**Hand-over note: survey quadcopter for a field service company**

I visited a company that inspects forests, power lines and fire sites, and builds its own field equipment. It needs a petrol-electric quadcopter with a three-axis gimbal camera, because battery aircraft come home too often. Its workshop will assemble and repair 40 a year.

What they need:

- **Payload:** the camera, or 2.5 kg of their own sensors in its place. Their sensor carriers clip to two 12 mm round rails, 155 mm apart.
- **Mass:** under 25 kg at take-off, their licence limit.
- **Supply:** 48 V and 2.4 kW continuous, like the generator sets they already service.
- **Time in the air:** 90 minutes of survey with the camera, plus 10 minutes in reserve.
- **Engine failure:** at least one minute of powered flight to land.
- **Camera view:** 140° to either side of the nose, straight down, and 25° above level.
- **Transport:** the body must fit a van bay of 800 x 800 x 900 mm. Whatever is taken off for that must come off and go back without tools.
- **Ground:** burnt slopes and stubble. The camera must stay 120 mm clear of flat ground wherever it points. Heavy landings reach 3 g.
- **Weather:** rain, smoke and ash, 0 to 40 °C.
- **Fuel:** filled from an unleaded nozzle with a 21 mm spout (ISO 9158).
- **Safety:** the crew must be able to stop all rotors by radio, even if the autopilot has hung.

**Cost:** they want to build it for 12,000 euro each, with all tooling paid off within two years' production. Processes and suppliers are open.

---

## Weight, thrust and 2.4 kW

My dry allowance is 15.5 kg. Adding up the pieces gives about 17.4 kg, or 17.8 kg with leads, so I size for the heavier figure. A full tank brings it to about 20 kg, and I size for 20.1 kg. With 2.5 kg of sensors in place of the 1.2 kg camera it is 21.4 kg.

Hover power decides the propeller. Four of 742 mm sweep 1.73 m². At 197 N the ideal power is √(197³ / (2 × 1.225 × 1.73)) = 1.34 kW. Dividing by 0.72 for the rotors and 0.85 for the drives gives 2.2 kW, or 2.25 kW with electronics. Propellers of 660 mm would need 2.5 kW, more than the generator gives. Motors stand 900 mm apart, which leaves 158 mm between neighbouring propeller circles.

| Axis | Needs | Has |
|---|---|---|
| Rotor, hover at about 2,500 rpm | 1.8 N·m; 1.9 at 21.4 kg | 2.0 rated |
| Rotor, 98 N | about 3.5 N·m | 3.4 peak |
| Generator shaft, 13,000 rpm | 2,400 W / 1,361 rad/s = 1.8 N·m before losses | 2.0 rated |
| Tilt, 0.83 kg balanced to 1 mm | 0.008 N·m | 0.15 rated |
| Roll, 0.27 kg, if 5 mm off axis | 0.013 N·m | 0.25 rated |
| Pan, 1.1 kg at 60 mm radius, 90°/s in 0.1 s | 0.06 N·m | 0.25 rated |

I use 98 N per rotor as the structural load. The motors should reach about 94 N, or 1.8 times the heaviest weight.

## Choices that shape the aircraft

| Question | Taken | Rejected, and why |
|---|---|---|
| Getting into the van | Arms plug into collars | Fixed arms: 988 mm over the motors. Folding arms: a hinge and latch 30 mm apart would take 1,000 N each, and the leads would flex there |
| Centre frame | Two laser-cut 7075 plates, 34 mm apart | Carbon plates of equal thickness weigh little over half as much, but cost more. The price aim decides |
| Engine place | Centre, cylinder rising into the tower | Under the belly it takes the camera's place |
| Tank | One HDPE moulding round the engine | Welded aluminium does not swell, but every post tunnel needs its own weld |
| Landing gear | Straight carbon tubes in printed fittings | Aluminium tubes of equal size weigh 1.7 times as much |
| Gimbal order | Pan, tilt, roll | With roll outside tilt, the whole housing must roll instead of the 0.27 kg camera |

## An arm that comes off by hand

Each 25 x 22 mm carbon tube plugs 76 mm into an aluminium collar. A finger-turned screw locks it, though the model has no locking patch on it yet, and a keyed three-pole plug joins the motor leads.

At the collar's mouth, thrust bends the arm with 98 N × 0.312 m = 31 N·m. The tube's net section at the lock hole sees about 58 MPa. Outside the outer clamp the collar wall is 1.7 mm: 38 N·m over 905 mm³ gives 42 MPa, against 276 MPa yield. Two split clamps 75 mm apart hold the collar. The outer one takes 98 × 471 / 75 = 615 N.

The motor is direct drive, on two 6901 bearings. A dowel in its mount sets the rotor upright.

## Keeping a hot engine inside a closed shell

The engine's fan draws about 35 l/s through 83 cm² of belly slots, so the air enters at 4 m/s. It passes the speed controllers, rectifier and batteries first, then the cylinder, and leaves by louvres in the tower's tail. A gasket round the shroud and a bulkhead in the tower keep spent air from returning. The silencer wears 5 mm of lagging. Flow and temperatures are estimates.

## Fuel, and what happens when the engine stops

The tank holds 3.0 litres dry, of which 2.8 can be filled. Petrol swells HDPE by about 2%, or 7 mm over its 358 mm length. The tank therefore has play round the posts, and its lower half draws in from the shell. The filler bore is 22.2 mm.

About 2.7 usable litres weigh 2.0 kg. At 0.58 kg/kWh that is 3.45 kWh, or 92 minutes at the starting hover power. Burning off fuel stretches this to about 100 minutes, and cruise to about two hours.

Two 6S packs of 1.8 Ah in series share the bus. Hover takes 51 A at their 44.4 V, so they last 1.8 × 60 / 51 = 2.1 minutes alone. Full thrust takes about 5.8 kW, or 131 A; less the generator's 54 A, that leaves 77 A through an 80 A fuse. Without the engine all 131 A pass it, so its blowing time must be checked.

A stop button and a separate stop receiver sit in one loop that holds the main switch on. Opening it cuts all four speed controllers and the ignition, without the autopilot.

## Legs for a 3 g landing

At 21.4 kg, each corner takes 21.4 × 9.81 × 3 / 4 = 157 N. The foot is 217 mm outside its saddle, so the 22 x 19 mm cross tube sees 34 N·m and 74 MPa. Eight posts carry the load through the shell to the lower plate. That plate may reach about 195 MPa at the posts, an estimate to be tested.

The tilt axis stands 283 mm above ground, and the camera unit reaches 120 mm below it.

## A steady picture

All gimbal axes are driven directly, with encoders. Four dampers of 6 N/mm under about 1.5 kg give 20 Hz, below the rotors' 42 Hz in hover. Three slotted weights balance the tilt. Looking straight down, pan and roll share an axis, so one direction of correction is lost there. This stays open: roll must go outside tilt, unless the buyer can use a picture that sways there.

## Materials and processes for 40 a year

| Pieces | Material | Process and its demand |
|---|---|---|
| Shell halves | ASA, 1.6 mm | Formed over a plug, routed; open shapes |
| Tower, gear fittings, camera housing | PA12 | Powder-printed; ribs and nut pockets are free |
| Frame plates | 7075-T6 | Laser-cut; flat, with clinch nuts |
| Root clamps | 7075-T6 | Milled; one constant profile |
| Motor mounts, gear saddles and caps | 6061-T6 | Milled |
| Collars, motor bases, posts, necks | 6061-T6 | Turned, from standard bar |
| Rotor shafts | Stainless 303 | Turned |
| Deck lid; gimbal plates | 5052; 6061-T6 | Laser-cut |
| Tank | HDPE | Rotation-moulded; 1° draft, 6 mm edges |
| Feet | NBR | Moulded |
| Power board | FR4 | Four layers |

Bought: generator set, motor kits, propellers, carbon tubes, electronics, gimbal motors, camera and hand pump.

## Leads and hoses

Motor leads run inside the arms. Gimbal leads pass through the pan motor's slip ring, and a loop gives slack for tilt. The tower's loom has a loop that lets it rise 170 mm before unplugging. The fuel hose runs from the tank's pickup to the carburettor.

## Assembly and service

1. Lower plate with posts, power electronics, clamps and collars.
2. Upper plate with avionics, then the tank from below, battery tray and engine.
3. Lower shell, gear saddles and landing gear.
4. Upper shell, lid, batteries, tower.
5. Gimbal, then arms and propellers.

Batteries lift out with only the tower off. Speed controllers and rectifier need the upper shell off; the former also need the battery tray and power board out, the latter the engine. The tank has no drain and is emptied through the filler. A hand pump with a suction hose for petrol goes with each aircraft, because tipping it out would pour petrol beside a hot engine.

## Check against the brief

The model still has the landing gear's braces, with the legs and elbows that rely on them.

| Target | Verdict |
|---|---|
| Under 25 kg | Met: about 21.4 kg. My own dry allowance is missed by 15% |
| 2.5 kg of sensors | Missed with a full tank: hover needs about 2.45 kW. The tank must be part-filled, and time in the air falls. To fly it full, about 0.4 kg must come off; the buyer must say whether less fuel will do |
| Carrier rails | Met: 12 mm at 155 mm |
| 48 V, 2.4 kW | Not shown. The set is rated for it, but at 40 °C it gives less while hover needs about 2.35 kW; its maker must state the output there |
| 90 + 10 minutes | To be tested: about two hours in cruise, but a full hover leaves no margin |
| One minute without engine | To be tested: 2.1 minutes calculated |
| Camera view | Missed in part. The travel is enough: 160° each way, 90° down, 30° up. But the landing gear's braces lie 10 mm above lens height and cross a level picture from about 80° to 135° on each side. Above about 16° the rotors cross it toward the corners. Before release the braces must go, and legs and elbows must be worked out for 3 g without them; stiffer legs would add weight. By then the buyer must also say whether the legs, skids and rotors may stay in the picture |
| Van bay, no tools | Met: 681 x 609 x 783 mm with arms off |
| 120 mm camera clearance | Met: 163 mm |
| 3 g landing | Missed if two feet land first, as on slopes: the gear posts, at about 210 of 276 MPa on four feet, may see twice that. They must be thickened, then tested |
| Rain, ash, 0 to 40 °C | To be tested. The power board lies in unfiltered air and must be coated first. Measure the engine buffer and collar bush near the silencer, the disconnect post, ignition switch, tank pad and battery in a tied-down run |
| 21 mm spout | Met: 22.2 mm bore. The two-stroke's oil must be added by hand; its maker must give the dose |
| Radio stop | Met in the circuit; range to be tested. The receiver lies between aluminium sheets and needs an outside aerial, which isn't in the model yet |
| 12,000 euro | Not costed, nor is the tooling: quotes must cover both, with the moulds shared by 80 aircraft. Laser-cut aluminium plates, printed fittings and standard bar serve it |

design.py (build123d, millimetres) builds the pieces and their assembly, and ends with product, the parts list, where each made piece names the folder of its shop programs. Its other words: bodies: what moves as one, the first standing still; joins: how the copies of a body hold; joints: a tree, each at 0 in the pose drawn; stops: copies that meet at the end of a range; cables: drawn only; order: each copy with the way it comes from, and how far; show: about six seconds of the product at work; carries: the load of its use; yearly: how many are made in a year; spec: the ratings, loads, sizes and flows of such a product; drives: what moves each axis; tools: tool points with their payload; balances: it walks, flies, swims or balances. Part 1 of 4:

FILE: design.py
"""Petrol-electric survey quadcopter with a three-axis gimbal camera. The nose looks toward -y."""

import functools
import math

from build123d import *


CLEAR = {3: 3.4, 4: 4.5, 5: 5.5}  # ISO 273 clearance holes
PITCH = {3: 0.5, 4: 0.7, 5: 0.8, 6: 1}
CORNERS = [(1, 1), (-1, 1), (-1, -1), (1, -1)]  # rear right, rear left, front left, front right
PRINT_PLAY = 0.25  # a side, round what sits in a printed socket
SOFT_PRESS = 0.6  # how much too large a rubber plug or bush is
JOURNAL_PRESS, SEAT_PRESS = 0.005, 0.01  # bearing fits k5 and M7
END_GAP = 0.3  # a shaft ends so far inside its bearing, and the washer clamps the ring

# Shell
ARM_Z = 518
SHELL_WALL = 1.6
HULL = [(-76, 141, 173, 34), (-74, 144.5, 176.5, 37), (-68, 147, 180, 40), (-55, 149, 183, 43), (-42, 151, 194, 54), (-30, 153.5, 215, 76),
        (-16, 156, 230, 96), (0, 158, 235, 104), (16, 156, 229, 98), (32, 154, 214, 80), (48, 152, 194, 56), (62, 150, 180, 42),
        (76, 148, 175, 37), (83, 146, 173, 35), (86, 141, 168, 30)]  # height over the arms, half width, half length, corner
CONE = [(150, 62), (215, 53), (257, 38), (280, 26), (293, 18.5), (300, 14)]  # along the arm, radius
CONE_TIP = 293
SEAM = 0.3
STRIP_T, STRIP_LAP, STRIP_L, STRIP_GLUE = 1.6, 10, 110, 0.05
CONE_BLEND = 10
BELLY_Z, DECK_Z = ARM_Z + HULL[0][0], ARM_Z + HULL[-1][0]
DECK_OPENING = (252, 304, 40)
INLET_X = range(-45, 46, 15)  # cooling air inlets, 80 cm2
INLETS = [(-147, 38, 10), (100, 56, 10)]  # y, length, width: under the speed controllers and under the generator
TAIL_INLET, TAIL_INLET_TOP = (198, 28, 11.113), -24  # in the slope under the rectifier
GLAND_AT, GLAND_HOLE = (30, -25), 12.2  # M12 cable gland
LID = (278, 332, 32)
LID_T, LID_EDGE = 1.52, 0.5
LID_OPENINGS = [(111, -93, -16, 5), (94, 0, 124, 12)]  # width, front, rear, corner: for the packs and for the cylinder
LID_SCREWS = [(x, 0) for x in (134, -134)] + [(i * x, j * y) for x, y in ((128, 144), (50, 160)) for i, j in CORNERS]
NECKS = [(-110, 30), (-110, -55)]  # filler, vent
NECK_D, NECK_BORE, NECK_PITCH, NECK_HOLE = 26, 22.225, 1, 26.5  # takes the 21 mm spout of ISO 9158
EXHAUST_AT, EXHAUST_D, EXHAUST_HOLE = (100, 118), 14, 26
DISCONNECT_AT, DISCONNECT = (93, -2), (12, 26)

# Tower, from the top of the lid
TOWER_Z = DECK_Z + LID_T
TOWER_WALL = 2.4
HUMP = [(-4, 68, -108, 141, 36), (15, 67.5, -107, 135, 36), (35, 66, -106, 126, 37), (60, 62, -103, 104, 38), (77, 54, -97, 72, 36), (86, 41, -87, 36, 30), (89, 27, -74, 10, 22)]  # height, half width, front, rear, corner
FIN = [(8, 22, -96, 30, 30), (30, 27, -112, 42, 42), (55, 30, -112, 46, 48), (85, 31, -107, 44, 50), (115, 31, -102, 29, 50), (138, 30, -98, 2, 48), (154, 29, -94, -25, 40), (162, 26, -90, -36, 35)]
TOWER_H = FIN[-1][0]
TOWER_EARS = [(side * x, y) for side in (1, -1) for x, y in ((84, -72), (86, 62))]
TOWER_EAR_T = 4.5
SEAL_T, SEAL_GAP, TOWER_GASKET = 2, 1.5, (140, -110, 142, 34)  # the rubber, and the gap that it is squeezed into; width, front, rear, corner
BULKHEAD_Y, LOOM_EYE = -10, (0, -16, 80)  # the bulkhead parts the engine's spent air from the electrics
DISC_Y, DISC_D, DISC_H, DISC_PCD = -63, 72, 15, 32
WHIP_AT, WHIP_WAY, WHIP_L, WHIP_D = (41, -114, 30), (78, -32, 146), 166, 11
BAR_Z, BAR_Y, BAR_SCREW_X, BAR_SEAT = 49, -116, 35, 3
PILOT_Z, PILOT_Y, PILOT = 27, -117, (24, 22, 18)
LAMP_AT, LAMP_WAY = (24, -90, 126), (3, -2, 0)
PANEL_X, PANEL_Z, STOP_Y, BUTTON_Y, SWITCH_Y = 69, 26, -63, -45, -27  # switch panel on the right flank
LOUVRE_X = (-32, 0, 32)
LOUVRES, LOUVRE = [(x, z) for x in LOUVRE_X for z in range(11, 56, 11)], (29, 7.5)  # cooling air outlet, 40 cm2 with the top row
TOP_LOUVRE_AT, TOP_LOUVRE_H, TOP_LOUVRE_RISE = (0, 95, 67), 11, 25  # where the hump runs flat the slots rise aft, so that their edges stay blunt
DRAINS, DRAIN = [(x, SEAL_GAP) for x in (16, -16)], (8, 5)  # let out the rain that enters the louvres

# Centre frame
LOWER_T, UPPER_T = 1.9, 2.28
PLATE_GAP = 34
LOWER_Z, UPPER_Z = ARM_Z - PLATE_GAP / 2, ARM_Z + PLATE_GAP / 2  # the faces between which the clamps lie
UNDER_Z, TOP_Z = LOWER_Z - LOWER_T, UPPER_Z + UPPER_T
PLATE_SIDE, PLATE_NOSE, TONGUE_ROOT, TONGUE_R, TONGUE_W = (148, 92), (76, 208), (108, 174), 250, 50
LOWER_OPENING, UPPER_OPENING = (112, -42, 140), (164, -22, 142)  # width, front, rear
HATCH = (160, -130, -39)  # the power board and the speed controllers come out through it
KEY_SLOT_Y, KEY_SLOT = 184, (140, 16)  # lets the key reach the screws of speed controllers and rectifier
TONGUE_WINDOW_R, TONGUE_WINDOW = 214, (38, 28)  # between the clamps the collar carries the arm's moment, and the lower plate is open
CLAMP_R = (165, 240)
CLAMP_T, CLAMP_W, CLAMP_BOLT_Y, CLAMP_GAP = 12, 48, 19, 1
CLAMP_BOLTS = [(0, CLAMP_BOLT_Y), (0, -CLAMP_BOLT_Y)]
CLAMP_SEAT, CLAMP_SCREWS = 12.5, [(0, 12.5), (0, -12.5)]  # height of the bolts' seats; the screws hold the upper plate, which comes off while the arms stay clamped
FRAME_POSTS = [(i * x, j * y) for x, y in ((138, 45), (84, 188)) for i, j in CORNERS]
POST_AF, TANK_POST_AF, GEAR_POST_AF = 6.35, 7.938, 9.525  # 1/4, 5/16 and 3/8 inch hexagon bar
POST_SPIGOT, SPIGOT_HOLE = 8, 8.5
CLINCH_HOLE = {3: 4.2, 4: 5.4}  # the nuts are of the hardened stainless kind, which 7075 asks for
PIN_L, PIN_PRESS, PIN_HOLE, PIN_PROUD = 6, 0.03, 3.1, 1.6  # a dowel in each clamp half locates it on its plate and clocks the arm's collar

# Arms and rotors
MOTOR_XY = 450
MOTOR_R = MOTOR_XY * math.sqrt(2)
ARM_ANGLES = (45, 135, 225, 315)
PROP_ANGLES = (74, 2, 40, 32)
ARM_D, ARM_WALL, ARM_START = 25, 1.5, 248  # carbon tube; it plugs into the collar and comes off for transport
ARM_BORE = ARM_D + 0.1
COLLAR_R, COLLAR_L, COLLAR_D, COLLAR_HEAD, LOCK_R = 152, 172, 33.5, 29.5, 318
COLLAR_SHANK, COLLAR_LAND = 28.5, (22.225, 20)  # the shank lies in the root clamps, the land holds the socket of the motor's leads
ARM_PLUG_FLANGE, ARM_PLUG_NOSE, ARM_PLUG_SHANK, ARM_SOCKET_L = 2, (16, 10), 12, 18
COLLAR_FLOOR = ARM_START - 2 * ARM_PLUG_FLANGE
ROOT_BORE = COLLAR_SHANK + 0.05
MOUNT_D, MOUNT_IN, MOUNT_OUT, MOUNT_TOP, MOUNT_PAD = 32, 50, 24, 19, (44, 50, 5)
MOUNT_CLAMP_X, MOUNT_CLAMP_Y, MOUNT_EAR = (-43, -29), 19, (23, 6)
ARM_L = MOTOR_R + MOUNT_OUT - ARM_START
MOTOR_HOLES = [(i * 12, j * 20.5) for i, j in CORNERS]
MOTOR_D, MOTOR_H = 88, 44
MOTOR_BEARING, MOTOR_BEARING_Z = (12, 24, 6), (6, 24)  # 6901
STATOR_D, STATOR_BORE, STATOR_Z, STATOR_H, SLOTS, POLES = 80, 36, 11, 18, 36, 40
RING_Z, RING_H, RING_BORE = 5, 28, 85
BASE_VENT_R, BASE_VENT_D, BELL_VENT_R, BELL_VENT_D = 35.5, 10, 33, 9
PROP_R, PROP_PCD, PROP_SPIGOT, HUB_D, HUB_H = 371, 27, 10, 52, 21
BLADE = [(30, 20, 6.6, 0), (48, 28, 6, 9), (70, 48, 6, 18), (100, 66, 6, 20), (140, 67, 5.5, 15.5), (200, 57, 4.5, 11), (270, 44, 3.4, 8), (330, 31, 2.4, 6.6), (360, 20, 1.7, 6), (PROP_R, 9, 1.1, 6)]  # radius, chord, thickness, angle
ROTOR_Z = ARM_Z + MOUNT_TOP

# Landing gear
GEAR_Y, GEAR_Z, ELBOW_X, LEG_ANGLE, SKID_Z = 145, 415, 207, 16.5, 15
CROSS_D, CROSS_WALL, LEG_D, RAIL_D, GEAR_WALL = 22, 1.5, 20, 12, 1  # carbon tubes
LEG_SPAN = (GEAR_Z - SKID_Z) / math.cos(math.radians(LEG_ANGLE))
SKID_X = ELBOW_X + LEG_SPAN * math.sin(math.radians(LEG_ANGLE))
BRACE_AT, SKID_L = 127, 500
SOCKET_D, SOCKET_PLAY, SOCKET_FLOOR, SLIT = 28, 0.2, 13, 2
ELBOW_D, ELBOW_IN, ELBOW_DOWN, ELBOW_BEND, ELBOW_SCREWS = 32, 44, 58, 18, (6, 17)  # the screws are measured from the mouths
TEE_RING, TEE_SOCKET = 44, 46
EAR_D, EAR_R, EAR_GRIP = 9.5, 15.5, 11
GUSSET_T = 6
TEE_EARS = [(17, 17), (-17, 17), (EAR_R, TEE_SOCKET - 6)]
FOOT_D, FOOT_GRIP, FOOT_HEEL, FOOT_BEND, FOOT_ANGLE, FOOT_TOE, FOOT_HOLLOW = 2 * SKID_Z, 32, 8, 22, 35, 32, 21
SADDLE_X, SADDLE, SADDLE_LEG, SADDLE_LEG_X, SADDLE_SCREW_Y = 108, (36, 44, 14), (12, 14), 12, 17
SADDLE_SEAT, CAP_W, CAP_T = 16.5, 14, 6
CROSS_BORE = CROSS_D + 0.075
GEAR_POSTS = [(i * (SADDLE_X + k * SADDLE_LEG_X), j * GEAR_Y) for i, j in CORNERS for k in (1, -1)]

# Fuel tank, engine and electrics
TANK_Z, TANK_H, TANK_WALL, TANK_EDGE, TANK_DRAFT = BELLY_Z + 3, 50, 2.5, 6, 1
TANK, TANK_WELL, TANK_NOTCH = (290, 358, 50), (102, -8, 133), (104, -126)  # 3.0 litres dry and 3.2 swollen; the engine hangs in the well, and the front inlet's air rises in the notch
TANK_FLOOR, TANK_SWELL = (280, 344, 38), 0.02  # petrol swells HDPE so much: the lower half draws in from the shell, and the posts have play
TANK_TOP = TANK_Z + TANK_H
POST_SLOT, GLAND_BAY = 17, (14, -41)  # width of the slots round the gear posts; the bay's left and front side
SEAT_T = 4  # under the head of a screw that lies in a well
TANK_POSTS, TANK_TUNNEL, TANK_SEAT = [(i * 100, j * 92) for i, j in CORNERS], 15, (15.5, 4)  # the tank rests on a washer under each post
TANK_WASHER, NECK_WAY = (25, 1.5), 32  # the necks lean with the tank, and pass the frame plates with play
TANK_PAD, TANK_DIMPLE = (40, 22, 5), (14, 4)  # the pads are squeezed by a fifth; radius and depth of the dimples under the frame's screws
PICKUP_AT, SENDER_AT, FITTING_D = (-42, -29), (-12, -28), 8
NECK_GROMMET, FITTING_GROMMET, GROMMET_LIP = 31, 12, 2  # holes in the tank
NECK_Z, NECK_TOP, NECK_STEM, NECK_FLANGE, NECK_NUT = TANK_TOP - 6, TOWER_Z + 11, 25, (31, 2), (34, 3)
CAP_DEPTH, GASKET_T = 8.5, 1.5
VALVE_SEAT, VALVE_PRESS = (22.5, 12), 0.08  # bored in the neck's mouth; the cap's gasket lies over the valve
FILLER_CAP, VENT_CAP = (32, 11), (30, 11.5)
ENGINE_Y, BUFFER_X, BUFFER_Y, BUFFER_H, BUFFER_D, BUFFER_STUD, BUFFER_TAPPED = 60, 68, 50, 15, 15, 10, 4
ENGINE_RAIL, ENGINE_BOLT_Y = (18, 118, 4.76), 17
ENGINE_Z = LOWER_Z + BUFFER_H + ENGINE_RAIL[2]
BUFFERS = [(i * BUFFER_X, ENGINE_Y + j * BUFFER_Y) for i, j in CORNERS]
# The fan draws 35 l/s from the belly's inlets past the electrics, which warm it by 12 K, and blows it through the shroud into the tower's tail
SHROUD, SHROUD_Y, SHROUD_Z, SHROUD_R, SHROUD_WALL = 82, (-54, 58), (59, 119.2), 6, 1.2
PORT_Z, FLANGE_SCREW_Y = 46, 20  # inlet and exhaust, over the crank
SILENCER_D, SILENCER_Y, SILENCER_Z, HEADER_D, LAGGING_T, STUB_TOP = 40, (-20, 80), 48, 18, 5, TOWER_Z + 11
BRIDGE_Y = (HATCH[2] + UPPER_OPENING[1]) / 2
RECTIFIER_Y, RECTIFIER = 178, (110, 44, 28)
RECTIFIER_SCREWS = [(x, KEY_SLOT_Y) for x in (45, -45)]
ESC_X, ESC_Y, ESC = (18, -18, -54, 54), -174, (30, 56, 29)
ESC_WELLS = [(x, -KEY_SLOT_Y - ESC_Y) for x in (9, -9)]
SWITCH_AT, MAIN_SWITCH, SWITCH_WELLS = (114, -20), (38, 70, 22), [(0, 29), (0, -29)]
CONVERTER_AT, CONVERTER, CONVERTER_WELLS = (-114, -13), (38, 50, 16), [(0, 13), (0, -13)]
FLOOR_WINDOWS = [((113, 45), (44, 30), 90), (SWITCH_AT, (40, 20), 90)]  # place, size, angle: where the lower plate carries least and guides no air
BOARD_Y, BOARD, BOARD_T, BOARD_LIFT = -80, (156, 64), 1.6, 6
BOARD_HOLES = [(i * 73, j * 27) for i, j in CORNERS]
BOARD_Z = LOWER_Z + BOARD_LIFT
PLUG_ROW, TERMINAL_H = -24.5, 13  # of the speed controllers' upright sockets; of the stud terminals
STUDS, STUD_PINS, STUD_PITCH, STUD_HOLE = ("bus", "battery", "generator"), 4, 2.54, 1.5  # press-fit terminals with 4 x 4 pins
BOARD_PLUGS = {"bus": (68, 14), "generator": (56, 25), "battery": (-68, -15), "avionics": (54.5, 10), "payload": (-61, 24), "5 V A": (-36, 27.5), "5 V B": (-3, 27.5), "video": (30, 27.5)}
PACK, PACK_Y, TRAY_Y, TRAY_T = (105, 35, 45), 17.7, -55, 2
PACK_PLUG_X, PACK_PLUG, PACK_SOCKET = -39, (22, 16, 12), (18, 12, 8)
PLUG_GRIP = 0.04  # how much wider than its socket a plug is
TRAY_SCREWS, TRAY_EAR_T = [(side * x, y - TRAY_Y) for x, y in ((76, HATCH[1] - 6), (40, BRIDGE_Y)) for side in (1, -1)], 2
FUSE_AT, FUSE_HOLDER, FUSE_WELLS, FUSE_BOSS = (-68, 0), (22, 50, 18), [(0, 19), (0, -19)], 10  # on the tray
TOWER_PLUG_AT, TOWER_PLUG = (57, -70, 594), (14, 34, 12)  # where plug and socket meet, and the size of each
STRAP_X, STRAP_W = 14, 16
CONTROLLER_Y, CONTROLLER, PAD_T = -154, (80, 44, 24), 4
VIDEO_AT, VIDEO_RADIO = (108, -62), (46, 66, 22)
LINK_AT, LINK_RADIO = (-116, 72), (40, 44, 16)
RECEIVER_AT, RECEIVER = (70, -160), (24, 30, 12)
DISCONNECT_LEG_Y, LEAD_SLOT_AT, LEAD_SLOT = 17, (99, -2), (22, 10)
PORT = (6, 4)  # width and height of a latching plug on a cased unit
PORTS = {  # where the plugs sit on each case: x, y, z
    "Flight controller": {"speed 1": (29, 22, 7), "speed 2": (-29, 22, 7), "speed 3": (-36, 22, 7), "speed 4": (36, 22, 7), "level": (-8, 22, 7), "5 V B": (-1, 22, 7), "payload": (6, 22, 7),
                          "5 V A": (-33, 22, 17), "tower": (33, 22, 17), "engine": (-40, 14, 7), "radio": (-40, 14, 17)},
    "Video radio": {"12 V": (-23, 4, 11), "payload": (-23, 15, 11), "aerial": (-12, -33, 13), "pilot": (-4, -33, 13)},
    "Control radio": {"controller": (6, -12, 16), "aerial": (10, 6, 16)},
    "Stop receiver": {"button": (-5, 8, 12), "switch": (5, 8, 12)},
    "Main switch": {"battery": (-15, 14, 22), "stop": (-15, 24, 22), "generator": (-10, 35, 12), "engine": (8, 35, 5), "bus": (-19, -20, 13), "avionics": (-19, -6, 15)},
    "Payload converter": {"in": (19, 0, 10), "out": (19, -16, 10)},
}

# Rack and gimbal
RAIL_X, RAIL_DROP, RAIL_L = 77.5, 20.5, 330
RAIL_Z = GEAR_Z - RAIL_DROP
CLIP_D, CLIP_W, CLIP_EAR, CLIP_TOP = 19, 12, 12.5, 3.5
GIMBAL_Y, GIMBAL_Z = -100, 283
RACK_T = 2.28
RACK_Z = RAIL_Z - CLIP_D / 2
CLIP_Y = (-22, 50)
DAMPERS, DAMPER_D, DAMPER_H, DAMPER_HOLE = [(i * 42, j * 24) for i, j in CORNERS], 17, 15, 9  # 6 N/mm each: the gimbal floats at 20 Hz
PAN_Z, PAN_D, PAN_H, PAN_TOP_PCD, PAN_PCD = RACK_Z + DAMPER_H, 50, 25, 30, 24
YOKE_Z, YOKE_T, YOKE_Y, YOKE_REACH, YOKE_LUG = PAN_Z - PAN_H, 3.42, 60, 76, (25.4, 9.525, 9.525)
BRACKET_T, BRACKET_W, BRACKET_FOOT, STUB_SCREW = 3.04, 37, 21, 6.5
BRACKET_TOP = YOKE_Z - YOKE_T - GIMBAL_Z
BRACKET_SCREW = BRACKET_TOP - YOKE_LUG[2] / 2
TILT_D, TILT_H, TILT_PCD, TILT_BORE = 46, 20, 20, 8
HOUSING = [(-60, 52), (-18, 56), (33, 50)]  # along the lens, half height
HOUSING_W, HOUSING_R, HOUSING_WALL, HOUSING_MOUTH, COVER_Y = 108, 14, 2.5, 76, -42
HOUSING_FRONT, HOUSING_BACK = HOUSING[0][0], HOUSING[-1][0]
COVER_SCREWS = [(-40, 42), (-44, -42), (22, -40), (22, 40)]
SMALL_BEARING = (8, 16, 5)  # 688
TILT_RANGE, ROLL_RANGE = (-93, 33), (-43, 43)  # between the stops; the controller stays 3 short of them
TILT_STOP_D, TILT_STOP_Z, ROLL_STOP_D, ROLL_STOP_R = 7, 28, 6, 32
ROLL_X, BULGE_D, BULGE_WALL = 16, 59, 4  # the roll motor drives directly, and lies in a bulge of the back wall
ROLL_SEAT = ROLL_X + PAN_H
CAN_X, CAN_Z, CAN_D, CAN_L, CAN_SCREWS = ROLL_SEAT + BULGE_WALL, 24, 36, 31, [(y, 33) for y in (9, -9)]
WEIGHT, WEIGHT_T, WEIGHTS, WEIGHT_AT = (42, 34), 3.04, 3, (18, -24)  # stacked to balance the tilt fore and aft
WEIGHT_SLOTS, WEIGHT_SET = [(15, -9), (-15, -9)], 3  # slid so far each way to balance it up and down
CAMERA_BACK, CAMERA_BODY, LENS_D, LENS_FRONT, CRADLE_SCREW_X = 11, (50, 44, 46), 36, -80, -8
DOME_D, DOME_NOSE, WINDOW_D, WINDOW_X, DOME_SCREWS_PCD = 116, -96, 50, -90, 86
COVER_NOTCHES, COVER_NOTCH = (28, 0, -42), (3, 4)
POD_AT, POD_D, POD_FRONT = (-30, 24), 20, -118
PLUG_AT = (33, -GEAR_Y - CROSS_D / 2 - 7, GEAR_Z - 8)

# Radio on the front left leg
HANDSET, HANDSET_AT, HANDSET_TURN, WRAP_D = (27, 38, 104), 237, 28, 25
AERIAL_Y = 8
STRETCH = 0.3  # how much tighter than the leg the neoprene sleeves are

UP, DOWN = (0, 0, 1), (0, 0, -1)
LOW = (Align.CENTER, Align.CENTER, Align.MIN)
CUT = Mode.SUBTRACT


# ---------------------------------------------------------------- features that many pieces share

def at(origin, z=UP, x=None):
    return Location(Plane(origin, x_dir=x, z_dir=z))


def circle_of(count, pcd, start=0):
    return [(pcd / 2 * math.cos(math.radians(start + 360 * k / count)), pcd / 2 * math.sin(math.radians(start + 360 * k / count))) for k in range(count)]


def rod(d, a, b, mode=Mode.ADD):
    """A round boss or hole from a to b."""
    way = Vector(b) - Vector(a)
    add(Solid.make_cylinder(d / 2, way.length, Plane(a, z_dir=way)), mode=mode)


def holes(d, places, z0, z1):
    add([Solid.make_cylinder(d / 2, z1 - z0, Plane((x, y, z0))) for x, y in places], mode=CUT)


def block(x, y, z, r=0, along=Axis.Z, mode=Mode.ADD):
    """A block between the limits x, y and z, with the edges along one axis rounded."""
    solid = Solid.make_box(x[1] - x[0], y[1] - y[0], z[1] - z[0], Plane((x[0], y[0], z[0])))
    add(solid.fillet(r, solid.edges().filter_by(along)) if r else solid, mode=mode)


def turn(profile, axis=Axis.Z, mode=Mode.ADD):
    """Revolves a closed profile of (radius, place along the axis)."""
    spot = {"Z": lambda r, h: (r, 0, h), "X": lambda r, h: (h, 0, r), "Y": lambda r, h: (r, h, 0)}["XYZ"[list(axis.direction).index(1)]]
    revolve(Face(Wire.make_polygon([spot(r, h) for r, h in profile])), axis, mode=mode)


def pad(corners, plane, depth, mode=Mode.ADD):
    """Extrudes a polygon that is drawn on a plane."""
    extrude(plane * Face(Wire.make_polygon(corners)), depth, dir=plane.z_dir, mode=mode)


def hexagon(af, start=0):
    return circle_of(6, af / math.cos(math.pi / 6), start)


def ring_of(z, half_width, front, rear, corner):
    """Points round a level section of a moulded body, as full as a rectangle with this corner radius."""
    half_length = (rear - front) / 2
    power = math.log(2) / -math.log(1 - (1 - math.sqrt(0.5)) * corner / math.sqrt(half_width * half_length))
    swell = lambda x, y: (abs(x) ** power + abs(y) ** power) ** (-1 / power)
    return [Vector(half_width * x * swell(x, y), front + half_length * (1 + y * swell(x, y)), z) for y, x in circle_of(48, 2)]


def sections(rows, wall=0):
    """The smooth sections of a moulded body, or with a wall those of the room inside it."""
    rings, last, faces = [ring_of(*row) for row in rows], len(rows) - 1, []
    for k, ring in enumerate(rings):
        below, above = rings[max(k - 1, 0)], rings[min(k + 1, last)]
        normals = [(above[n] - below[n]).cross(ring[(n + 1) % 48] - ring[n - 1]).normalized() for n in range(48)]
        drop = {0: -wall, last: wall}.get(k, wall * sum(n.Z for n in normals) / 48)
        points = [p - Vector(n.X, n.Y) * (wall - drop * n.Z) / (1 - n.Z ** 2) - Vector(0, 0, drop) for p, n in zip(ring, normals)]
        faces.append(Face(Wire([Edge.make_spline(points, periodic=True, parameters=list(range(49)))])))
    return faces


def clamp_ear(place):
    """The ear of a printed clamp. Its M3 screw runs down the place's z, with a seat for the head and a pocket for the nut."""
    plane, half = Plane(place), EAR_GRIP / 2
    spot = lambda z: plane.from_local_coords((0, 0, z))
    rod(EAR_D, spot(-half - 3), spot(half))
    rod(CLEAR[3], spot(-half), spot(half), CUT)
    rod(6.4, spot(half), spot(half + 14), CUT)
    pad(hexagon(5.7), plane.offset(-half), -14, CUT)


def band(outline, width, thickness):
    """A strap drawn tight round a convex outline."""
    with BuildPart() as strap:
        extrude(offset(outline, thickness, mode=Mode.PRIVATE), width / 2, both=True)
        extrude(outline, width, both=True, mode=CUT)
    return strap.part


def openings(rows):
    """Rounded rectangles on the middle line: width, front, rear, corner."""
    return [Pos(0, (front + rear) / 2) * RectangleRounded(width, rear - front, corner, mode=Mode.PRIVATE) for width, front, rear, corner in rows]


# ---------------------------------------------------------------- shell and tower

def hull_sections(wall):
    return sections([(z, a, -b, b, r) for z, a, b, r in HULL], wall)


@functools.cache
def hull(wall, tip=CONE_TIP):
    """The body with its four arm cones, or with a wall the room inside it."""
    with BuildPart() as body:
        loft(hull_sections(wall))
        with BuildPart(mode=Mode.PRIVATE) as cone:
            with BuildSketch(Plane.XZ):
                with BuildLine():
                    flank = [(x, 1.08 * wall - r) for x, r in CONE]
                    Spline(flank)
                    Polyline(flank[-1], (flank[-1][0] + 3, 0), (flank[0][0], 0), flank[0])
                make_face()
            revolve(axis=Axis.X)
            if tip:
                split(bisect_by=Plane.YZ.offset(tip + wall), keep=Keep.BOTTOM)
        with PolarLocations(0, 4, ARM_ANGLES[0]):
            add(cone.part)
        seams = body.faces().filter_by(GeomType.BSPLINE).edges()
        fillet([e for e in body.faces().filter_by(GeomType.REVOLUTION).edges() if e in seams], CONE_BLEND + wall)
    return body.part


@functools.cache
def skin():
    with BuildPart() as shell:
        add(hull(0))
        add(hull(SHELL_WALL), mode=CUT)
    return shell.part


def make_upper_shell():
    with BuildPart() as shell:
        add(skin())
        split(bisect_by=Plane.XY.offset(SEAM / 2), keep=Keep.TOP)
        with BuildSketch(Plane.XY.offset(DECK_Z - ARM_Z)):
            RectangleRounded(*DECK_OPENING)
            with Locations(*LID_SCREWS):
                Circle(CLEAR[3] / 2)
        extrude(amount=4, both=True, mode=CUT)
    return shell.part


def make_lower_shell():
    with BuildPart() as shell:
        add(skin())
        split(bisect_by=Plane.XY.offset(-SEAM / 2), keep=Keep.BOTTOM)
        with BuildSketch(Plane.XY.offset(BELLY_Z - ARM_Z)):
            for y, *size in INLETS:
                with Locations(*[(x, y) for x in INLET_X]):
                    SlotOverall(*size, rotation=90)
            with Locations(*GEAR_POSTS):
                Circle(SPIGOT_HOLE / 2)
            with Locations(GLAND_AT):
                Circle(GLAND_HOLE / 2)
        extrude(amount=4, both=True, mode=CUT)
        with BuildSketch(Plane.XY.offset(TAIL_INLET_TOP)), Locations(*[(x, TAIL_INLET[0]) for x in INLET_X]):
            SlotOverall(*TAIL_INLET[1:], rotation=90)
        extrude(amount=BELLY_Z - ARM_Z - TAIL_INLET_TOP, mode=CUT)
    return shell.part


def seam_strip(x, y):
    with BuildPart() as strip:
        loft(hull_sections(SHELL_WALL + STRIP_GLUE))
        block(x, y, (-STRIP_LAP, STRIP_LAP), mode=Mode.INTERSECT)
        loft(hull_sections(SHELL_WALL + STRIP_GLUE + STRIP_T), mode=CUT)
    return strip.part


def make_end_strip():
    return seam_strip((-STRIP_L / 2, STRIP_L / 2), (STRIP_L, CONE_TIP))


def make_side_strip():
    return seam_strip((STRIP_L, CONE_TIP), (-STRIP_L / 2, STRIP_L / 2))


def make_deck_lid():
    with BuildPart() as lid:
        with BuildSketch():
            RectangleRounded(*LID)
            add(openings(LID_OPENINGS), mode=CUT)
            with Locations(DISCONNECT_AT):
                RectangleRounded(DISCONNECT[0] + 2, DISCONNECT[1] + 2, 3, mode=CUT)
            for d, places in ((CLEAR[3], LID_SCREWS), (NECK_HOLE, NECKS), (EXHAUST_HOLE, [EXHAUST_AT]), (CLINCH_HOLE[3], TOWER_EARS)):
                with Locations(*places):
                    Circle(d / 2, mode=CUT)
        extrude(amount=LID_T)
        chamfer(lid.faces().sort_by(Axis.Z)[-1].outer_wire().edges(), LID_EDGE)
    return lid.part


def make_tower_gasket():
    """Keeps rain and spilt fuel out under the tower's rim, and hugs the shroud, so that spent air cannot go back to the fan."""
    with BuildPart() as gasket:
        with BuildSketch():
            add(openings([TOWER_GASKET]))
            add(openings([LID_OPENINGS[0], (SHROUD, ENGINE_Y + SHROUD_Y[0], ENGINE_Y + SHROUD_Y[1], SHROUD_R)]), mode=CUT)
        extrude(amount=SEAL_T)
    return gasket.part


def whip_axis(side):
    return Vector(side * WHIP_AT[0], *WHIP_AT[1:]), Vector(side * WHIP_WAY[0], *WHIP_WAY[1:]).normalized()


@functools.cache
def make_tower():
    with BuildPart() as tower:
        loft(sections(HUMP))
        loft(sections(FIN))
        for x, y in TOWER_EARS:
            block(sorted((x * 0.7, x * 1.08)), (y - 8, y + 8), (0, TOWER_EAR_T), 5)
            block(sorted((x * 0.7, x * 0.9)), (y + 5, y + 8), (0, 2 * TOWER_EAR_T))
            block(sorted((x * 0.7, x * 0.9)), (y - 8, y - 5), (0, 2 * TOWER_EAR_T))
        block((PANEL_X - 10, PANEL_X), (STOP_Y - 12, SWITCH_Y + 13), (PANEL_Z - 13, PANEL_Z + 13), 5, Axis.X)
        for side in (1, -1):
            seat, way = whip_axis(side)
            rod(14, seat - way * 14, seat)
            rod(14, seat - way * 14 + Vector(0, 1, 7), seat - way * 14 + Vector(0, 16, 7))
            rod(8, (side * BAR_SCREW_X, BAR_Y, BAR_Z), (side * BAR_SCREW_X, BAR_Y + 22, BAR_Z))
        lamp, facing = Vector(LAMP_AT), Vector(LAMP_WAY).normalized()
        rod(18, lamp - facing * 12, lamp + facing)
        loft(sections(HUMP, TOWER_WALL), mode=CUT)
        loft(sections(FIN, TOWER_WALL), mode=CUT)
        split(bisect_by=Plane.XY, keep=Keep.TOP)
        # socket of the pilot's camera
        w, h, depth = PILOT
        block((-w / 2 - 2.5, w / 2 + 2.5), (PILOT_Y, PILOT_Y + depth + 2), (PILOT_Z - h / 2 - 2.5, PILOT_Z + h / 2 + 2.5), 4, Axis.Y)
        block((-w / 2 - PRINT_PLAY, w / 2 + PRINT_PLAY), (PILOT_Y - 1, PILOT_Y + depth), (PILOT_Z - h / 2 - PRINT_PLAY, PILOT_Z + h / 2 + PRINT_PLAY), 2, Axis.Y, CUT)
        rod(10, (0, PILOT_Y + depth - 1, PILOT_Z), (0, PILOT_Y + depth + 3, PILOT_Z), CUT)
        # aerials, their bar and the lamp
        for side in (1, -1):
            seat, way = whip_axis(side)
            rod(7, seat - way * 12, seat + way, CUT)
            rod(5, seat - way * 11, seat - way * 11 + Vector(0, 16, -2), CUT)
            rod(2.3, (side * BAR_SCREW_X, BAR_Y - 1, BAR_Z), (side * BAR_SCREW_X, BAR_Y + 9, BAR_Z), CUT)
        rod(12 + 2 * PRINT_PLAY, lamp - facing * 14, lamp + facing * 2, CUT)
        holes(CLEAR[3], [(x, y + DISC_Y) for x, y in circle_of(3, DISC_PCD, 90)], TOWER_H - 5, TOWER_H + 1)
        holes(12, [(0, DISC_Y)], TOWER_H - 5, TOWER_H + 1)
        holes(CLEAR[3], TOWER_EARS, -1, TOWER_EAR_T + 1)
        # switch panel and louvres
        block((PANEL_X - 12, PANEL_X - 3), (STOP_Y - 9, SWITCH_Y + 10), (PANEL_Z - 10, PANEL_Z + 10), 3, Axis.X, CUT)
        for y in (STOP_Y, BUTTON_Y, SWITCH_Y):
            rod(6 + 2 * PRINT_PLAY, (PANEL_X - 4, y, PANEL_Z), (PANEL_X + 1, y, PANEL_Z), CUT)
        with BuildSketch(Plane.XZ.offset(-HUMP[0][3] - 5)):
            with Locations(*LOUVRES):
                RectangleRounded(*LOUVRE, 3)
            with Locations(*DRAINS):
                RectangleRounded(*DRAIN, 2)
        extrude(amount=80, mode=CUT)
        with BuildSketch(Plane(TOP_LOUVRE_AT, x_dir=(1, 0, 0), z_dir=Vector(0, 1, 0).rotate(Axis.X, TOP_LOUVRE_RISE))):
            with Locations(*[(x, 0) for x in LOUVRE_X]):
                RectangleRounded(LOUVRE[0], TOP_LOUVRE_H, 3)
        extrude(amount=35, both=True, mode=CUT)
        # the bulkhead with the eye of the loom, and the room of the gasket
        with BuildPart():
            for rows in (HUMP, FIN):
                with BuildPart():
                    loft(sections(rows, TOWER_WALL / 2))
                    block((-PANEL_X, PANEL_X), (BULKHEAD_Y - 1, BULKHEAD_Y + 1), (0, TOWER_H), mode=Mode.INTERSECT)
            x, y, z = LOOM_EYE
            block((x - 6, x + 6), (y - 6, BULKHEAD_Y), (z - 8, z), 2)
            holes(7, [(x, y)], z - 8, z)
        width, front, rear, _ = TOWER_GASKET
        block((-width / 2 - 1, width / 2 + 1), (front - 1, rear + 1), (-1, SEAL_GAP), mode=CUT)
    return tower.part


def make_aerial_bar():
    with BuildPart() as bar:
        seat, way = whip_axis(1)
        eye = seat + way * ((BAR_Z - seat.Z) / way.Z)
        block((-eye.X, eye.X), (BAR_Y - 4, BAR_Y), (BAR_Z - 5, BAR_Z + 5))
        for side in (1, -1):
            seat, way = whip_axis(side)
            middle = Vector(side * eye.X, eye.Y, eye.Z)
            rod(WHIP_D + 5, middle - way * 7.5, middle + way * 7.5)
            rod(WHIP_D + 2 * PRINT_PLAY, middle - way * 15, middle + way * 15, CUT)
            rod(3.2, (side * BAR_SCREW_X, BAR_Y - 5, BAR_Z), (side * BAR_SCREW_X, BAR_Y + 1, BAR_Z), CUT)
            rod(6, (side * BAR_SCREW_X, BAR_Y - 5, BAR_Z), (side * BAR_SCREW_X, BAR_Y - BAR_SEAT, BAR_Z), CUT)
    return bar.part


def make_whip():
    with BuildPart() as whip:
        turn([(0, -7), (3, -7), (3, 0), (4.5, 0), (4.5, 9), (WHIP_D / 2, 10), (WHIP_D / 2, 72), (3.2, WHIP_L - 2), (2, WHIP_L), (0, WHIP_L)])
    return whip.part


def make_disc_antenna():
    with BuildPart() as disc:
        turn([(0, 0), (26, 0), (26, 2), (DISC_D / 2, 3), (DISC_D / 2, DISC_H - 3), (DISC_D / 2 - 12, DISC_H), (0, DISC_H)])
        fillet(disc.edges().filter_by(GeomType.CIRCLE).filter_by(lambda e: e.radius > DISC_D / 2 - 1), 3.5)
        holes(3, circle_of(3, DISC_PCD, 90), 0, 7)
    return disc.part


def make_pilot_camera():
    with BuildPart() as camera:
        w, h, depth = PILOT
        block((-w / 2, w / 2), (0, depth), (-h / 2, h / 2), 2, Axis.Y)
        turn([(7, 0), (4, 2), (0, 1), (0, 0)], Axis.Y, CUT)
    return camera.part


def make_status_lamp():
    with BuildPart() as lamp:
        turn([(0, -14), (6, -14), (6, 0), (7.5, 0), (7.5, 1.2), (5, 2), (4.5, 2), (3, 3.2), (0, 3.6)])
    return lamp.part


def make_arming_button():
    with BuildPart() as button:
        turn([(0, -14), (4.75, -14), (4.75, -3), (3, -3), (3, 5), (2, 5), (2, 10), (0, 10)])
        block((-3, 3), (-0.3, 0.3), (-19.1, -14))
    return button.part


def make_ignition_switch():
    with BuildPart() as switch:
        block((-6.5, 6.5), (-4, 4), (-13, -3))
        turn([(0, -3), (3, -3), (3, 5), (1.3, 5), (1.6, 13.5), (1, 14.7), (0, 14.7)])
        block((-5, 5), (-0.4, 0.4), (-18.1, -13))
    return switch.part


DISCONNECT_TOP, DISCONNECT_DEPTH = DECK_Z - SEAL_GAP - TOP_Z, 16
DISCONNECT_FLANGE, DISCONNECT_SCREWS = (22, 2 * DISCONNECT_LEG_Y + 8), [(0, DISCONNECT_LEG_Y), (0, -DISCONNECT_LEG_Y)]


def make_battery_disconnect():
    with BuildPart() as socket:  # socket with its loop plug
        x, y = [size / 2 for size in DISCONNECT]
        block((-x, x), (-y, y), (-DISCONNECT_DEPTH, 22), 2)
        block((-x, x), (-8, 8), (13, 18), 2, Axis.X, CUT)
    return socket.part


def make_disconnect_post():
    """Stands on the frame, so that lid and tower come off without the battery's leads."""
    with BuildPart() as stand:
        (x, y), (a, b) = [size / 2 for size in DISCONNECT_FLANGE], [size / 2 + PRINT_PLAY for size in DISCONNECT]
        block((-x, x), (-y, y), (DISCONNECT_TOP - 3, DISCONNECT_TOP), 4)
        block((-a - 2, a + 2), (-y, y), (0, DISCONNECT_TOP), 3)
        block((-x, x), (-b, b), (0, DISCONNECT_TOP - DISCONNECT_DEPTH - 2), mode=CUT)
        block((-a, a), (-b, b), (DISCONNECT_TOP - DISCONNECT_DEPTH, DISCONNECT_TOP), 2, mode=CUT)
        block((2 - a, a - 2), (2 - b, b - 2), (0, DISCONNECT_TOP), 2, mode=CUT)
        holes(2.3, DISCONNECT_SCREWS, 0, 10)
    return stand.part


def make_disconnect_seal():
    with BuildPart() as seal:
        with BuildSketch():
            RectangleRounded(*DISCONNECT_FLANGE, 4)
            RectangleRounded(*[size - SOFT_PRESS for size in DISCONNECT], 2, mode=CUT)
        extrude(amount=SEAL_T)
    return seal.part


# ---------------------------------------------------------------- centre frame

def on_arm(angle, along, across=0):
    a = math.radians(angle)
    return along * math.cos(a) - across * math.sin(a), along * math.sin(a) + across * math.cos(a)


ROOT_BOLTS, ROOT_SCREWS = [[on_arm(a, r, y) for a in ARM_ANGLES for r in CLAMP_R for _, y in places] for places in (CLAMP_BOLTS, CLAMP_SCREWS)]
ESC_SCREWS = [(middle + x, ESC_Y + y) for middle in ESC_X for x, y in ESC_WELLS]
UNIT_SCREWS = [(a + x, b + y) for (a, b), wells in ((SWITCH_AT, SWITCH_WELLS), (CONVERTER_AT, CONVERTER_WELLS)) for x, y in wells]
ROOT_PINS = [on_arm(a, r) for a in ARM_ANGLES for r in CLAMP_R]
POST_SCREWS = [(DISCONNECT_AT[0] + x, DISCONNECT_AT[1] + y) for x, y in DISCONNECT_SCREWS]
STANDOFFS = [(x, BOARD_Y + y) for x, y in BOARD_HOLES]
TRAY_NUTS = [(x, TRAY_Y + y) for x, y in TRAY_SCREWS]


def frame_plate(thickness, windows, drilled, slots):
    quarter = [PLATE_SIDE, on_arm(45, 190, -TONGUE_W / 2 - 4), on_arm(45, TONGUE_R, -TONGUE_W / 2), on_arm(45, TONGUE_R, TONGUE_W / 2), TONGUE_ROOT, PLATE_NOSE]
    with BuildPart() as plate:
        with BuildSketch() as outline:
            Polygon(*[(i * x, j * y) for i, j in CORNERS for x, y in quarter[::i * j]], align=None)
            fillet(outline.vertices(), 6)
            add(openings([(*window, 10) for window in windows]), mode=CUT)
            for d, places in [(CLEAR[3], FRAME_POSTS), (PIN_HOLE, ROOT_PINS), (NECK_WAY, NECKS), *drilled]:
                with Locations(*places):
                    Circle(d / 2, mode=CUT)
            for place, size, angle in slots:
                with Locations(place):
                    SlotOverall(*size, rotation=angle, mode=CUT)
        extrude(amount=thickness)
    return plate.part


def make_lower_plate():
    drilled = [(CLINCH_HOLE[4], RECTIFIER_SCREWS), (CLEAR[4], ROOT_BOLTS + GEAR_POSTS + TANK_POSTS + BUFFERS), (CLINCH_HOLE[3], ESC_SCREWS + UNIT_SCREWS + STANDOFFS)]
    tongues = [(on_arm(a, TONGUE_WINDOW_R), TONGUE_WINDOW, a + 90) for a in ARM_ANGLES]
    return frame_plate(LOWER_T, [LOWER_OPENING], drilled, [((0, BOARD_Y), (110, 36), 0), *FLOOR_WINDOWS, *tongues])


def make_upper_plate():
    drilled = [(CLEAR[3], ROOT_SCREWS + LID_SCREWS + POST_SCREWS), (CLINCH_HOLE[3], TRAY_NUTS)]
    return frame_plate(UPPER_T, [UPPER_OPENING, HATCH], drilled, [(LEAD_SLOT_AT, LEAD_SLOT, 90), *[((0, side * KEY_SLOT_Y), KEY_SLOT, 0) for side in (1, -1)]])


def root_half(bolt_hole):
    with BuildPart() as clamp:
        with BuildSketch(Plane.YZ) as side:
            with Locations((0, CLAMP_GAP / 2)):
                Rectangle(CLAMP_W, (PLATE_GAP - CLAMP_GAP) / 2, align=(Align.CENTER, Align.MIN))
            Circle(ROOT_BORE / 2, mode=CUT)
            chamfer(side.vertices().group_by(Axis.Y)[0], 0.4)
        extrude(amount=CLAMP_T / 2, both=True)
        holes(bolt_hole, CLAMP_BOLTS, 0, PLATE_GAP / 2)
        holes(3 - PIN_PRESS, [(0, 0)], 0, PLATE_GAP / 2)
    return clamp.part


def make_root_clamp():
    with BuildPart() as clamp:
        add(root_half(CLEAR[4]))
        holes(7.5, CLAMP_BOLTS, CLAMP_SEAT, PLATE_GAP / 2)
        holes(3, CLAMP_SCREWS, 0, PLATE_GAP / 2)
    return clamp.part


def make_root_saddle():
    """The lower half, tapped right through: it is screwed to its plate from below, and the bolts draw the upper half onto it."""
    return root_half(4)


FRAME_POST = (POST_AF, PLATE_GAP, 3)  # across flats, length, thread
DECK_POST = (POST_AF, DECK_Z - SHELL_WALL - TOP_Z, 3)
GEAR_POST = (GEAR_POST_AF, UNDER_Z - BELLY_Z, 4, SHELL_WALL)
TANK_POST = (TANK_POST_AF, UNDER_Z - TANK_Z - TANK_SEAT[1], 4)
POST_THREAD, POST_DRILL = 11, 14


def post(af, length, d, spigot=0):
    with BuildPart() as part:
        pad(hexagon(af), Plane.XY.offset(spigot), length - spigot)
        if spigot:
            rod(POST_SPIGOT, (0, 0, 0), (0, 0, spigot))
        core = (d - PITCH[d]) / 2
        for end, way in ((0, 1), (length, -1)):
            turn([(r, end + way * z) for r, z in ((0, 0), (d / 2, 0), (d / 2, POST_THREAD), (core, POST_THREAD), (core, POST_DRILL), (0, POST_DRILL + 0.6 * core))], mode=CUT)
    return part.part


def make_frame_post():
    return post(*FRAME_POST)


def make_deck_post():
    return post(*DECK_POST)


def make_gear_post():
    return post(*GEAR_POST)


def make_tank_post():
    return post(*TANK_POST)


# ---------------------------------------------------------------- arms and rotors

def tube(d, wall, length):
    with BuildPart() as part:
        with BuildSketch():
            Circle(d / 2)
            Circle(d / 2 - wall, mode=CUT)
        extrude(amount=length)
    return part.part


def make_arm_tube():
    with BuildPart() as arm:
        add(tube(ARM_D, ARM_WALL, ARM_L))
        for r, side in ((LOCK_R, -1), (MOTOR_R, 1)):  # for the lock screw's point and the motor mount's dowel
            rod(PIN_HOLE, (0, 0, r - ARM_START), (side * ARM_D, 0, r - ARM_START), CUT)
    return arm.part


LOCK_AT, LAND_TOP, COLLAR_PINS = LOCK_R - COLLAR_R, COLLAR_FLOOR - COLLAR_R, [r - COLLAR_R for r in CLAMP_R]
COLLAR_OUT = [(COLLAR_SHANK / 2 - 0.4, 0), (COLLAR_SHANK / 2, 0.4), (COLLAR_SHANK / 2, COLLAR_L - COLLAR_HEAD), (COLLAR_D / 2, COLLAR_L - COLLAR_HEAD), (COLLAR_D / 2, COLLAR_L - 1), (COLLAR_D / 2 - 1, COLLAR_L)]
COLLAR_IN = [(ARM_BORE / 2 + 0.5, 0), (ARM_BORE / 2, 0.5), (ARM_BORE / 2, LAND_TOP - COLLAR_LAND[1]), (COLLAR_LAND[0] / 2, LAND_TOP - COLLAR_LAND[1]),
             (COLLAR_LAND[0] / 2, LAND_TOP), (ARM_BORE / 2, LAND_TOP), (ARM_BORE / 2, COLLAR_L - 1), (ARM_BORE / 2 + 1, COLLAR_L)]


def make_arm_collar():
    with BuildPart() as collar:
        turn(COLLAR_OUT + COLLAR_IN[::-1])
        rod(5, (0, 0, LOCK_AT), (-COLLAR_D, 0, LOCK_AT), CUT)
        for z in COLLAR_PINS:
            rod(PIN_HOLE, (-COLLAR_D, 0, z), (COLLAR_D, 0, z), CUT)
    return collar.part


def plug_nose(play, mode):
    """Round with one flat, so that the arm goes in only with its motor up."""
    d, length = ARM_PLUG_NOSE
    with BuildPart(mode=Mode.PRIVATE) as nose:
        rod(d + 2 * play, (0, 0, ARM_PLUG_FLANGE - length - 5 * play), (0, 0, ARM_PLUG_FLANGE))
        split(bisect_by=Plane.YZ.offset(0.35 * d + play), keep=Keep.BOTTOM)
    add(nose.part, mode=mode)

def make_arm_socket():
    with BuildPart() as socket:
        rod(COLLAR_LAND[0] - 0.1, (0, 0, -ARM_SOCKET_L), (0, 0, 0))
        rod(ARM_D - 0.2, (0, 0, 0), (0, 0, ARM_PLUG_FLANGE))
        plug_nose(0.2, CUT)
    return socket.part


def make_arm_plug():
    with BuildPart() as plug:
        rod(ARM_D - 0.2, (0, 0, ARM_PLUG_FLANGE), (0, 0, 2 * ARM_PLUG_FLANGE))
        rod(ARM_D - 2 * ARM_WALL - 0.1, (0, 0, 2 * ARM_PLUG_FLANGE), (0, 0, 2 * ARM_PLUG_FLANGE + ARM_PLUG_SHANK))
        plug_nose(0, Mode.ADD)
    return plug.part


LOCK_POINT, LOCK_THREAD = 2.5, 5.5
LOCK_SCREW = [(1.2, -LOCK_POINT), (1.5, 0.3 - LOCK_POINT), (1.5, 0), (2.1, 0), (2.5, 0.4), (2.5, LOCK_THREAD), (1.9, LOCK_THREAD), (1.9, LOCK_THREAD + 1.6), (2.75, LOCK_THREAD + 1.6), (2.75, 13), (3.75, 14), (3.75, 25.5), (3.25, 26)]


def make_lock_screw():
    with BuildPart() as screw:
        turn([(0, -LOCK_POINT), *LOCK_SCREW, (0, LOCK_SCREW[-1][1])])
    return screw.part


PILOT_RING = (MOTOR_BEARING[1] - 0.08, 20.6, MOTOR_BEARING_Z[0])


def mount_body_section(top=MOUNT_TOP):
    with BuildSketch() as section:
        half, underside = MOUNT_D / 2, MOUNT_TOP - MOUNT_PAD[2]
        Circle(half)
        Rectangle(MOUNT_D, top, align=(Align.CENTER, Align.MIN))
        with Locations((0, underside)):
            Rectangle(MOUNT_PAD[1], top - underside, align=(Align.CENTER, Align.MIN))
        fillet([v for v in section.vertices() if abs(abs(v.X) - half) + abs(v.Y - underside) < 0.01], 5)
    return section.sketch


def mount_ear_section():
    with BuildSketch() as section:
        Circle(MOUNT_D / 2)
        Rectangle(MOUNT_EAR[0], 2 * MOUNT_EAR[1], align=(Align.MIN, Align.CENTER))
        fillet([v for v in section.vertices() if 1 < v.X < MOUNT_D / 2 and abs(abs(v.Y) - MOUNT_EAR[1]) < 0.01], 5)
    return section.sketch


def make_motor_mount():
    with BuildPart() as mount:
        half, (length, width, thick) = MOUNT_D / 2, MOUNT_PAD
        extrude(Plane.YZ.offset(-length / 2) * mount_body_section(), MOUNT_OUT + length / 2, dir=(1, 0, 0))
        extrude(Plane.YZ.offset(-MOUNT_IN) * mount_ear_section(), MOUNT_IN - length / 2, dir=(1, 0, 0))
        rod(PILOT_RING[0], (0, 0, MOUNT_TOP), (0, 0, MOUNT_TOP + PILOT_RING[2]))
        holes(PILOT_RING[1], [(0, 0)], MOUNT_TOP, MOUNT_TOP + PILOT_RING[2])
        bore = ARM_BORE / 2
        turn([(0, -MOUNT_IN), (bore + 0.5, -MOUNT_IN), (bore, 0.5 - MOUNT_IN), (bore, MOUNT_OUT - 0.5), (bore + 0.5, MOUNT_OUT), (0, MOUNT_OUT)], Axis.X, CUT)
        holes(CLEAR[4], MOTOR_HOLES, MOUNT_TOP - thick, MOUNT_TOP)
        holes(7.5, MOTOR_HOLES, 0, MOUNT_TOP - thick)
        screws = [(x, MOUNT_CLAMP_Y) for x in MOUNT_CLAMP_X]
        holes(6.5, screws, -half, -MOUNT_EAR[1] + 0.5)
        holes(CLEAR[3], screws, -half, 0)
        holes(3, screws, 0, half)
        holes(3 - PIN_PRESS, [(0, 0)], -half, 0)
        block((-MOUNT_IN, MOUNT_OUT), (0, width), (-CLAMP_GAP / 2, CLAMP_GAP / 2), mode=CUT)
    return mount.part


BEARING_TOP = MOTOR_BEARING_Z[1] + MOTOR_BEARING[2]
STATOR_SEAT = STATOR_BORE / 2 - 0.02
BASE_OUT = [(MOTOR_D / 2 - 0.5, 0), (MOTOR_D / 2, 0.5), (MOTOR_D / 2, 3.5), (MOTOR_D / 2 - 0.5, 4), (28, 4), (28, 7.5), (27.5, 8), (21, 8), (21, STATOR_Z),
            (STATOR_SEAT, STATOR_Z), (STATOR_SEAT, BEARING_TOP + 1.5), (STATOR_SEAT - 0.5, BEARING_TOP + 2)]
BASE_SEAT = (MOTOR_BEARING[1] - SEAT_PRESS) / 2
BASE_IN = [(BASE_SEAT + 0.5, 0), (BASE_SEAT, 0.5), (BASE_SEAT, BEARING_TOP), (10.5, BEARING_TOP), (10.5, BEARING_TOP + 2)]
BASE_VENTS = circle_of(6, 2 * BASE_VENT_R)


def make_motor_base():
    with BuildPart() as base:
        turn(BASE_OUT + BASE_IN[::-1])
        holes(4, MOTOR_HOLES, 0, STATOR_Z)
        holes(BASE_VENT_D, BASE_VENTS, 0, 4)
    return base.part


RING_TOP, SHAFT_SEAT, SHAFT_HEAD = RING_Z + RING_H, 15, (18, 2)
BELL_LIP = RING_BORE / 2 - 0.02
BELL_OUT = [(BELL_LIP - 0.4, RING_TOP - 2.5), (BELL_LIP, RING_TOP - 2.1), (BELL_LIP, RING_TOP), (MOTOR_D / 2, RING_TOP), (MOTOR_D / 2, RING_TOP + 4), (MOTOR_D / 2 - 2, RING_TOP + 6), (HUB_D / 2, MOTOR_H)]
BELL_IN = [(40.5, RING_TOP - 2.5), (40.5, RING_TOP + 2), (SHAFT_SEAT / 2, RING_TOP + 2), (SHAFT_SEAT / 2, MOTOR_H - SHAFT_HEAD[1] - 0.4), (SHAFT_SEAT / 2 + 0.4, MOTOR_H - SHAFT_HEAD[1]),
           (SHAFT_HEAD[0] / 2 + 0.5, MOTOR_H - SHAFT_HEAD[1]), (SHAFT_HEAD[0] / 2 + 0.5, MOTOR_H)]
BELL_VENTS = circle_of(8, 2 * BELL_VENT_R)
BELL_HUB, BELL_POCKETS = 36, [(78, 2.5), (62, 5)]  # diameter and depth of the steps under the cone: the hub carries the propeller, and the web only the magnet ring
PROP_SCREWS = circle_of(4, PROP_PCD, 45)


def make_motor_bell():
    with BuildPart() as bell:
        turn(BELL_OUT + BELL_IN[::-1])
        for d, depth in BELL_POCKETS:
            with BuildSketch(Plane.XY.offset(BELL_IN[1][1])):
                Circle(d / 2)
                Circle(BELL_HUB / 2, mode=CUT)
            extrude(amount=depth, mode=CUT)
        holes(4, PROP_SCREWS, RING_TOP, MOTOR_H)
        holes(BELL_VENT_D, BELL_VENTS, RING_TOP, MOTOR_H)
    return bell.part


JOURNAL, SHAFT_PRESS, SHAFT_END = (MOTOR_BEARING[0] + JOURNAL_PRESS) / 2, SHAFT_SEAT / 2 + 0.02, MOTOR_BEARING_Z[0] + END_GAP
ROTOR_SHAFT = [(JOURNAL - 0.5, SHAFT_END), (JOURNAL, SHAFT_END + 0.5), (JOURNAL, BEARING_TOP), (SHAFT_PRESS - 0.3, BEARING_TOP), (SHAFT_PRESS, BEARING_TOP + 1),
               (SHAFT_PRESS, MOTOR_H - SHAFT_HEAD[1]), (SHAFT_HEAD[0] / 2, MOTOR_H - SHAFT_HEAD[1]), (SHAFT_HEAD[0] / 2, MOTOR_H - 0.2),
               (PROP_SPIGOT / 2 - 0.02, MOTOR_H - 0.2), (PROP_SPIGOT / 2 - 0.02, MOTOR_H + 4.5), (PROP_SPIGOT / 2 - 0.52, MOTOR_H + 5)]
SHAFT_THREAD, SHAFT_DRILL = 12, 15


def tapped_end(d, end, way, thread, drill):
    core = (d - PITCH[d]) / 2
    return [(r, end + way * z) for r, z in ((0, drill + 0.6 * core), (core, drill), (core, thread), (d / 2, thread), (d / 2, 0))]


def make_rotor_shaft():
    with BuildPart() as shaft:
        turn([*tapped_end(5, SHAFT_END, 1, SHAFT_THREAD, SHAFT_DRILL), *ROTOR_SHAFT, (0, ROTOR_SHAFT[-1][1])])
    return shaft.part


SPACER = (MOTOR_BEARING[1] - 0.1, 21, MOTOR_BEARING_Z[1] - MOTOR_BEARING_Z[0] - MOTOR_BEARING[2])

INNER_SPACER = (15, MOTOR_BEARING[0] + 0.1, SPACER[2] - 0.02)  # so much shorter that the shaft's screw preloads the pair


def spacer(outside, bore, length):
    return tube(outside, (outside - bore) / 2, length)


def make_bearing_spacer():
    return spacer(*SPACER)


def make_inner_spacer():
    return spacer(*INNER_SPACER)


def make_stator():
    with BuildPart() as stator:
        with BuildSketch(Plane.XY.offset(STATOR_Z)):
            Circle(STATOR_D / 2)
            Circle(STATOR_BORE / 2, mode=CUT)
            with PolarLocations(STATOR_D / 2 - 5, SLOTS, 180 / SLOTS):
                Rectangle(11, 1, mode=CUT)
            with PolarLocations(24, 6, 30):
                Circle(3.5, mode=CUT)
        extrude(amount=STATOR_H)
        chamfer(stator.edges().filter_by(GeomType.CIRCLE).filter_by(lambda e: abs(e.radius - STATOR_BORE / 2) < 0.01), 0.3)
        with BuildSketch(Plane.XY.offset(STATOR_Z - 2.5)):
            with PolarLocations(STATOR_D / 2 - 5.5, SLOTS):
                Rectangle(8, 4)  # coils
        extrude(amount=STATOR_H + 5)
    return stator.part


def make_magnet_ring():
    with BuildPart() as ring:
        turn([(RING_BORE / 2, RING_Z), (MOTOR_D / 2 - 0.4, RING_Z), (MOTOR_D / 2, RING_Z + 0.4), (MOTOR_D / 2, RING_TOP - 0.4), (MOTOR_D / 2 - 0.4, RING_TOP), (RING_BORE / 2 + 0.3, RING_TOP), (RING_BORE / 2, RING_TOP - 0.3)])
        with BuildSketch(Plane.XY.offset(STATOR_Z - 1)):
            with PolarLocations(STATOR_D / 2 + 0.5 + 1.25, POLES):
                Rectangle(2.5, 5)  # magnets
        extrude(amount=STATOR_H + 2)
    return ring.part


def aerofoil(r, chord, thick, angle):
    """A blade's section, with the leading edge toward +y."""
    c, s = math.cos(math.radians(angle)), math.sin(math.radians(angle))
    hinge = 0.25 + 0.25 * (BLADE[0][0] / r) ** 2
    spot = lambda f, h: Vector(r, (hinge - f) * chord * c - h * thick * s, (hinge - f) * chord * s + h * thick * c)
    shape = [(1, 0.06), (0.7, 0.36), (0.35, 0.55), (0.1, 0.38), (0, 0), (0.1, -0.3), (0.35, -0.42), (0.7, -0.26), (1, -0.06)]
    points = [spot(f, h) for f, h in shape]
    return Face(Wire([Edge.make_spline(points, parameters=[0, 1.3, 2.7, 3.9, 4.6, 5.3, 6.5, 7.9, 9.2]), Edge.make_line(points[-1], points[0])]))
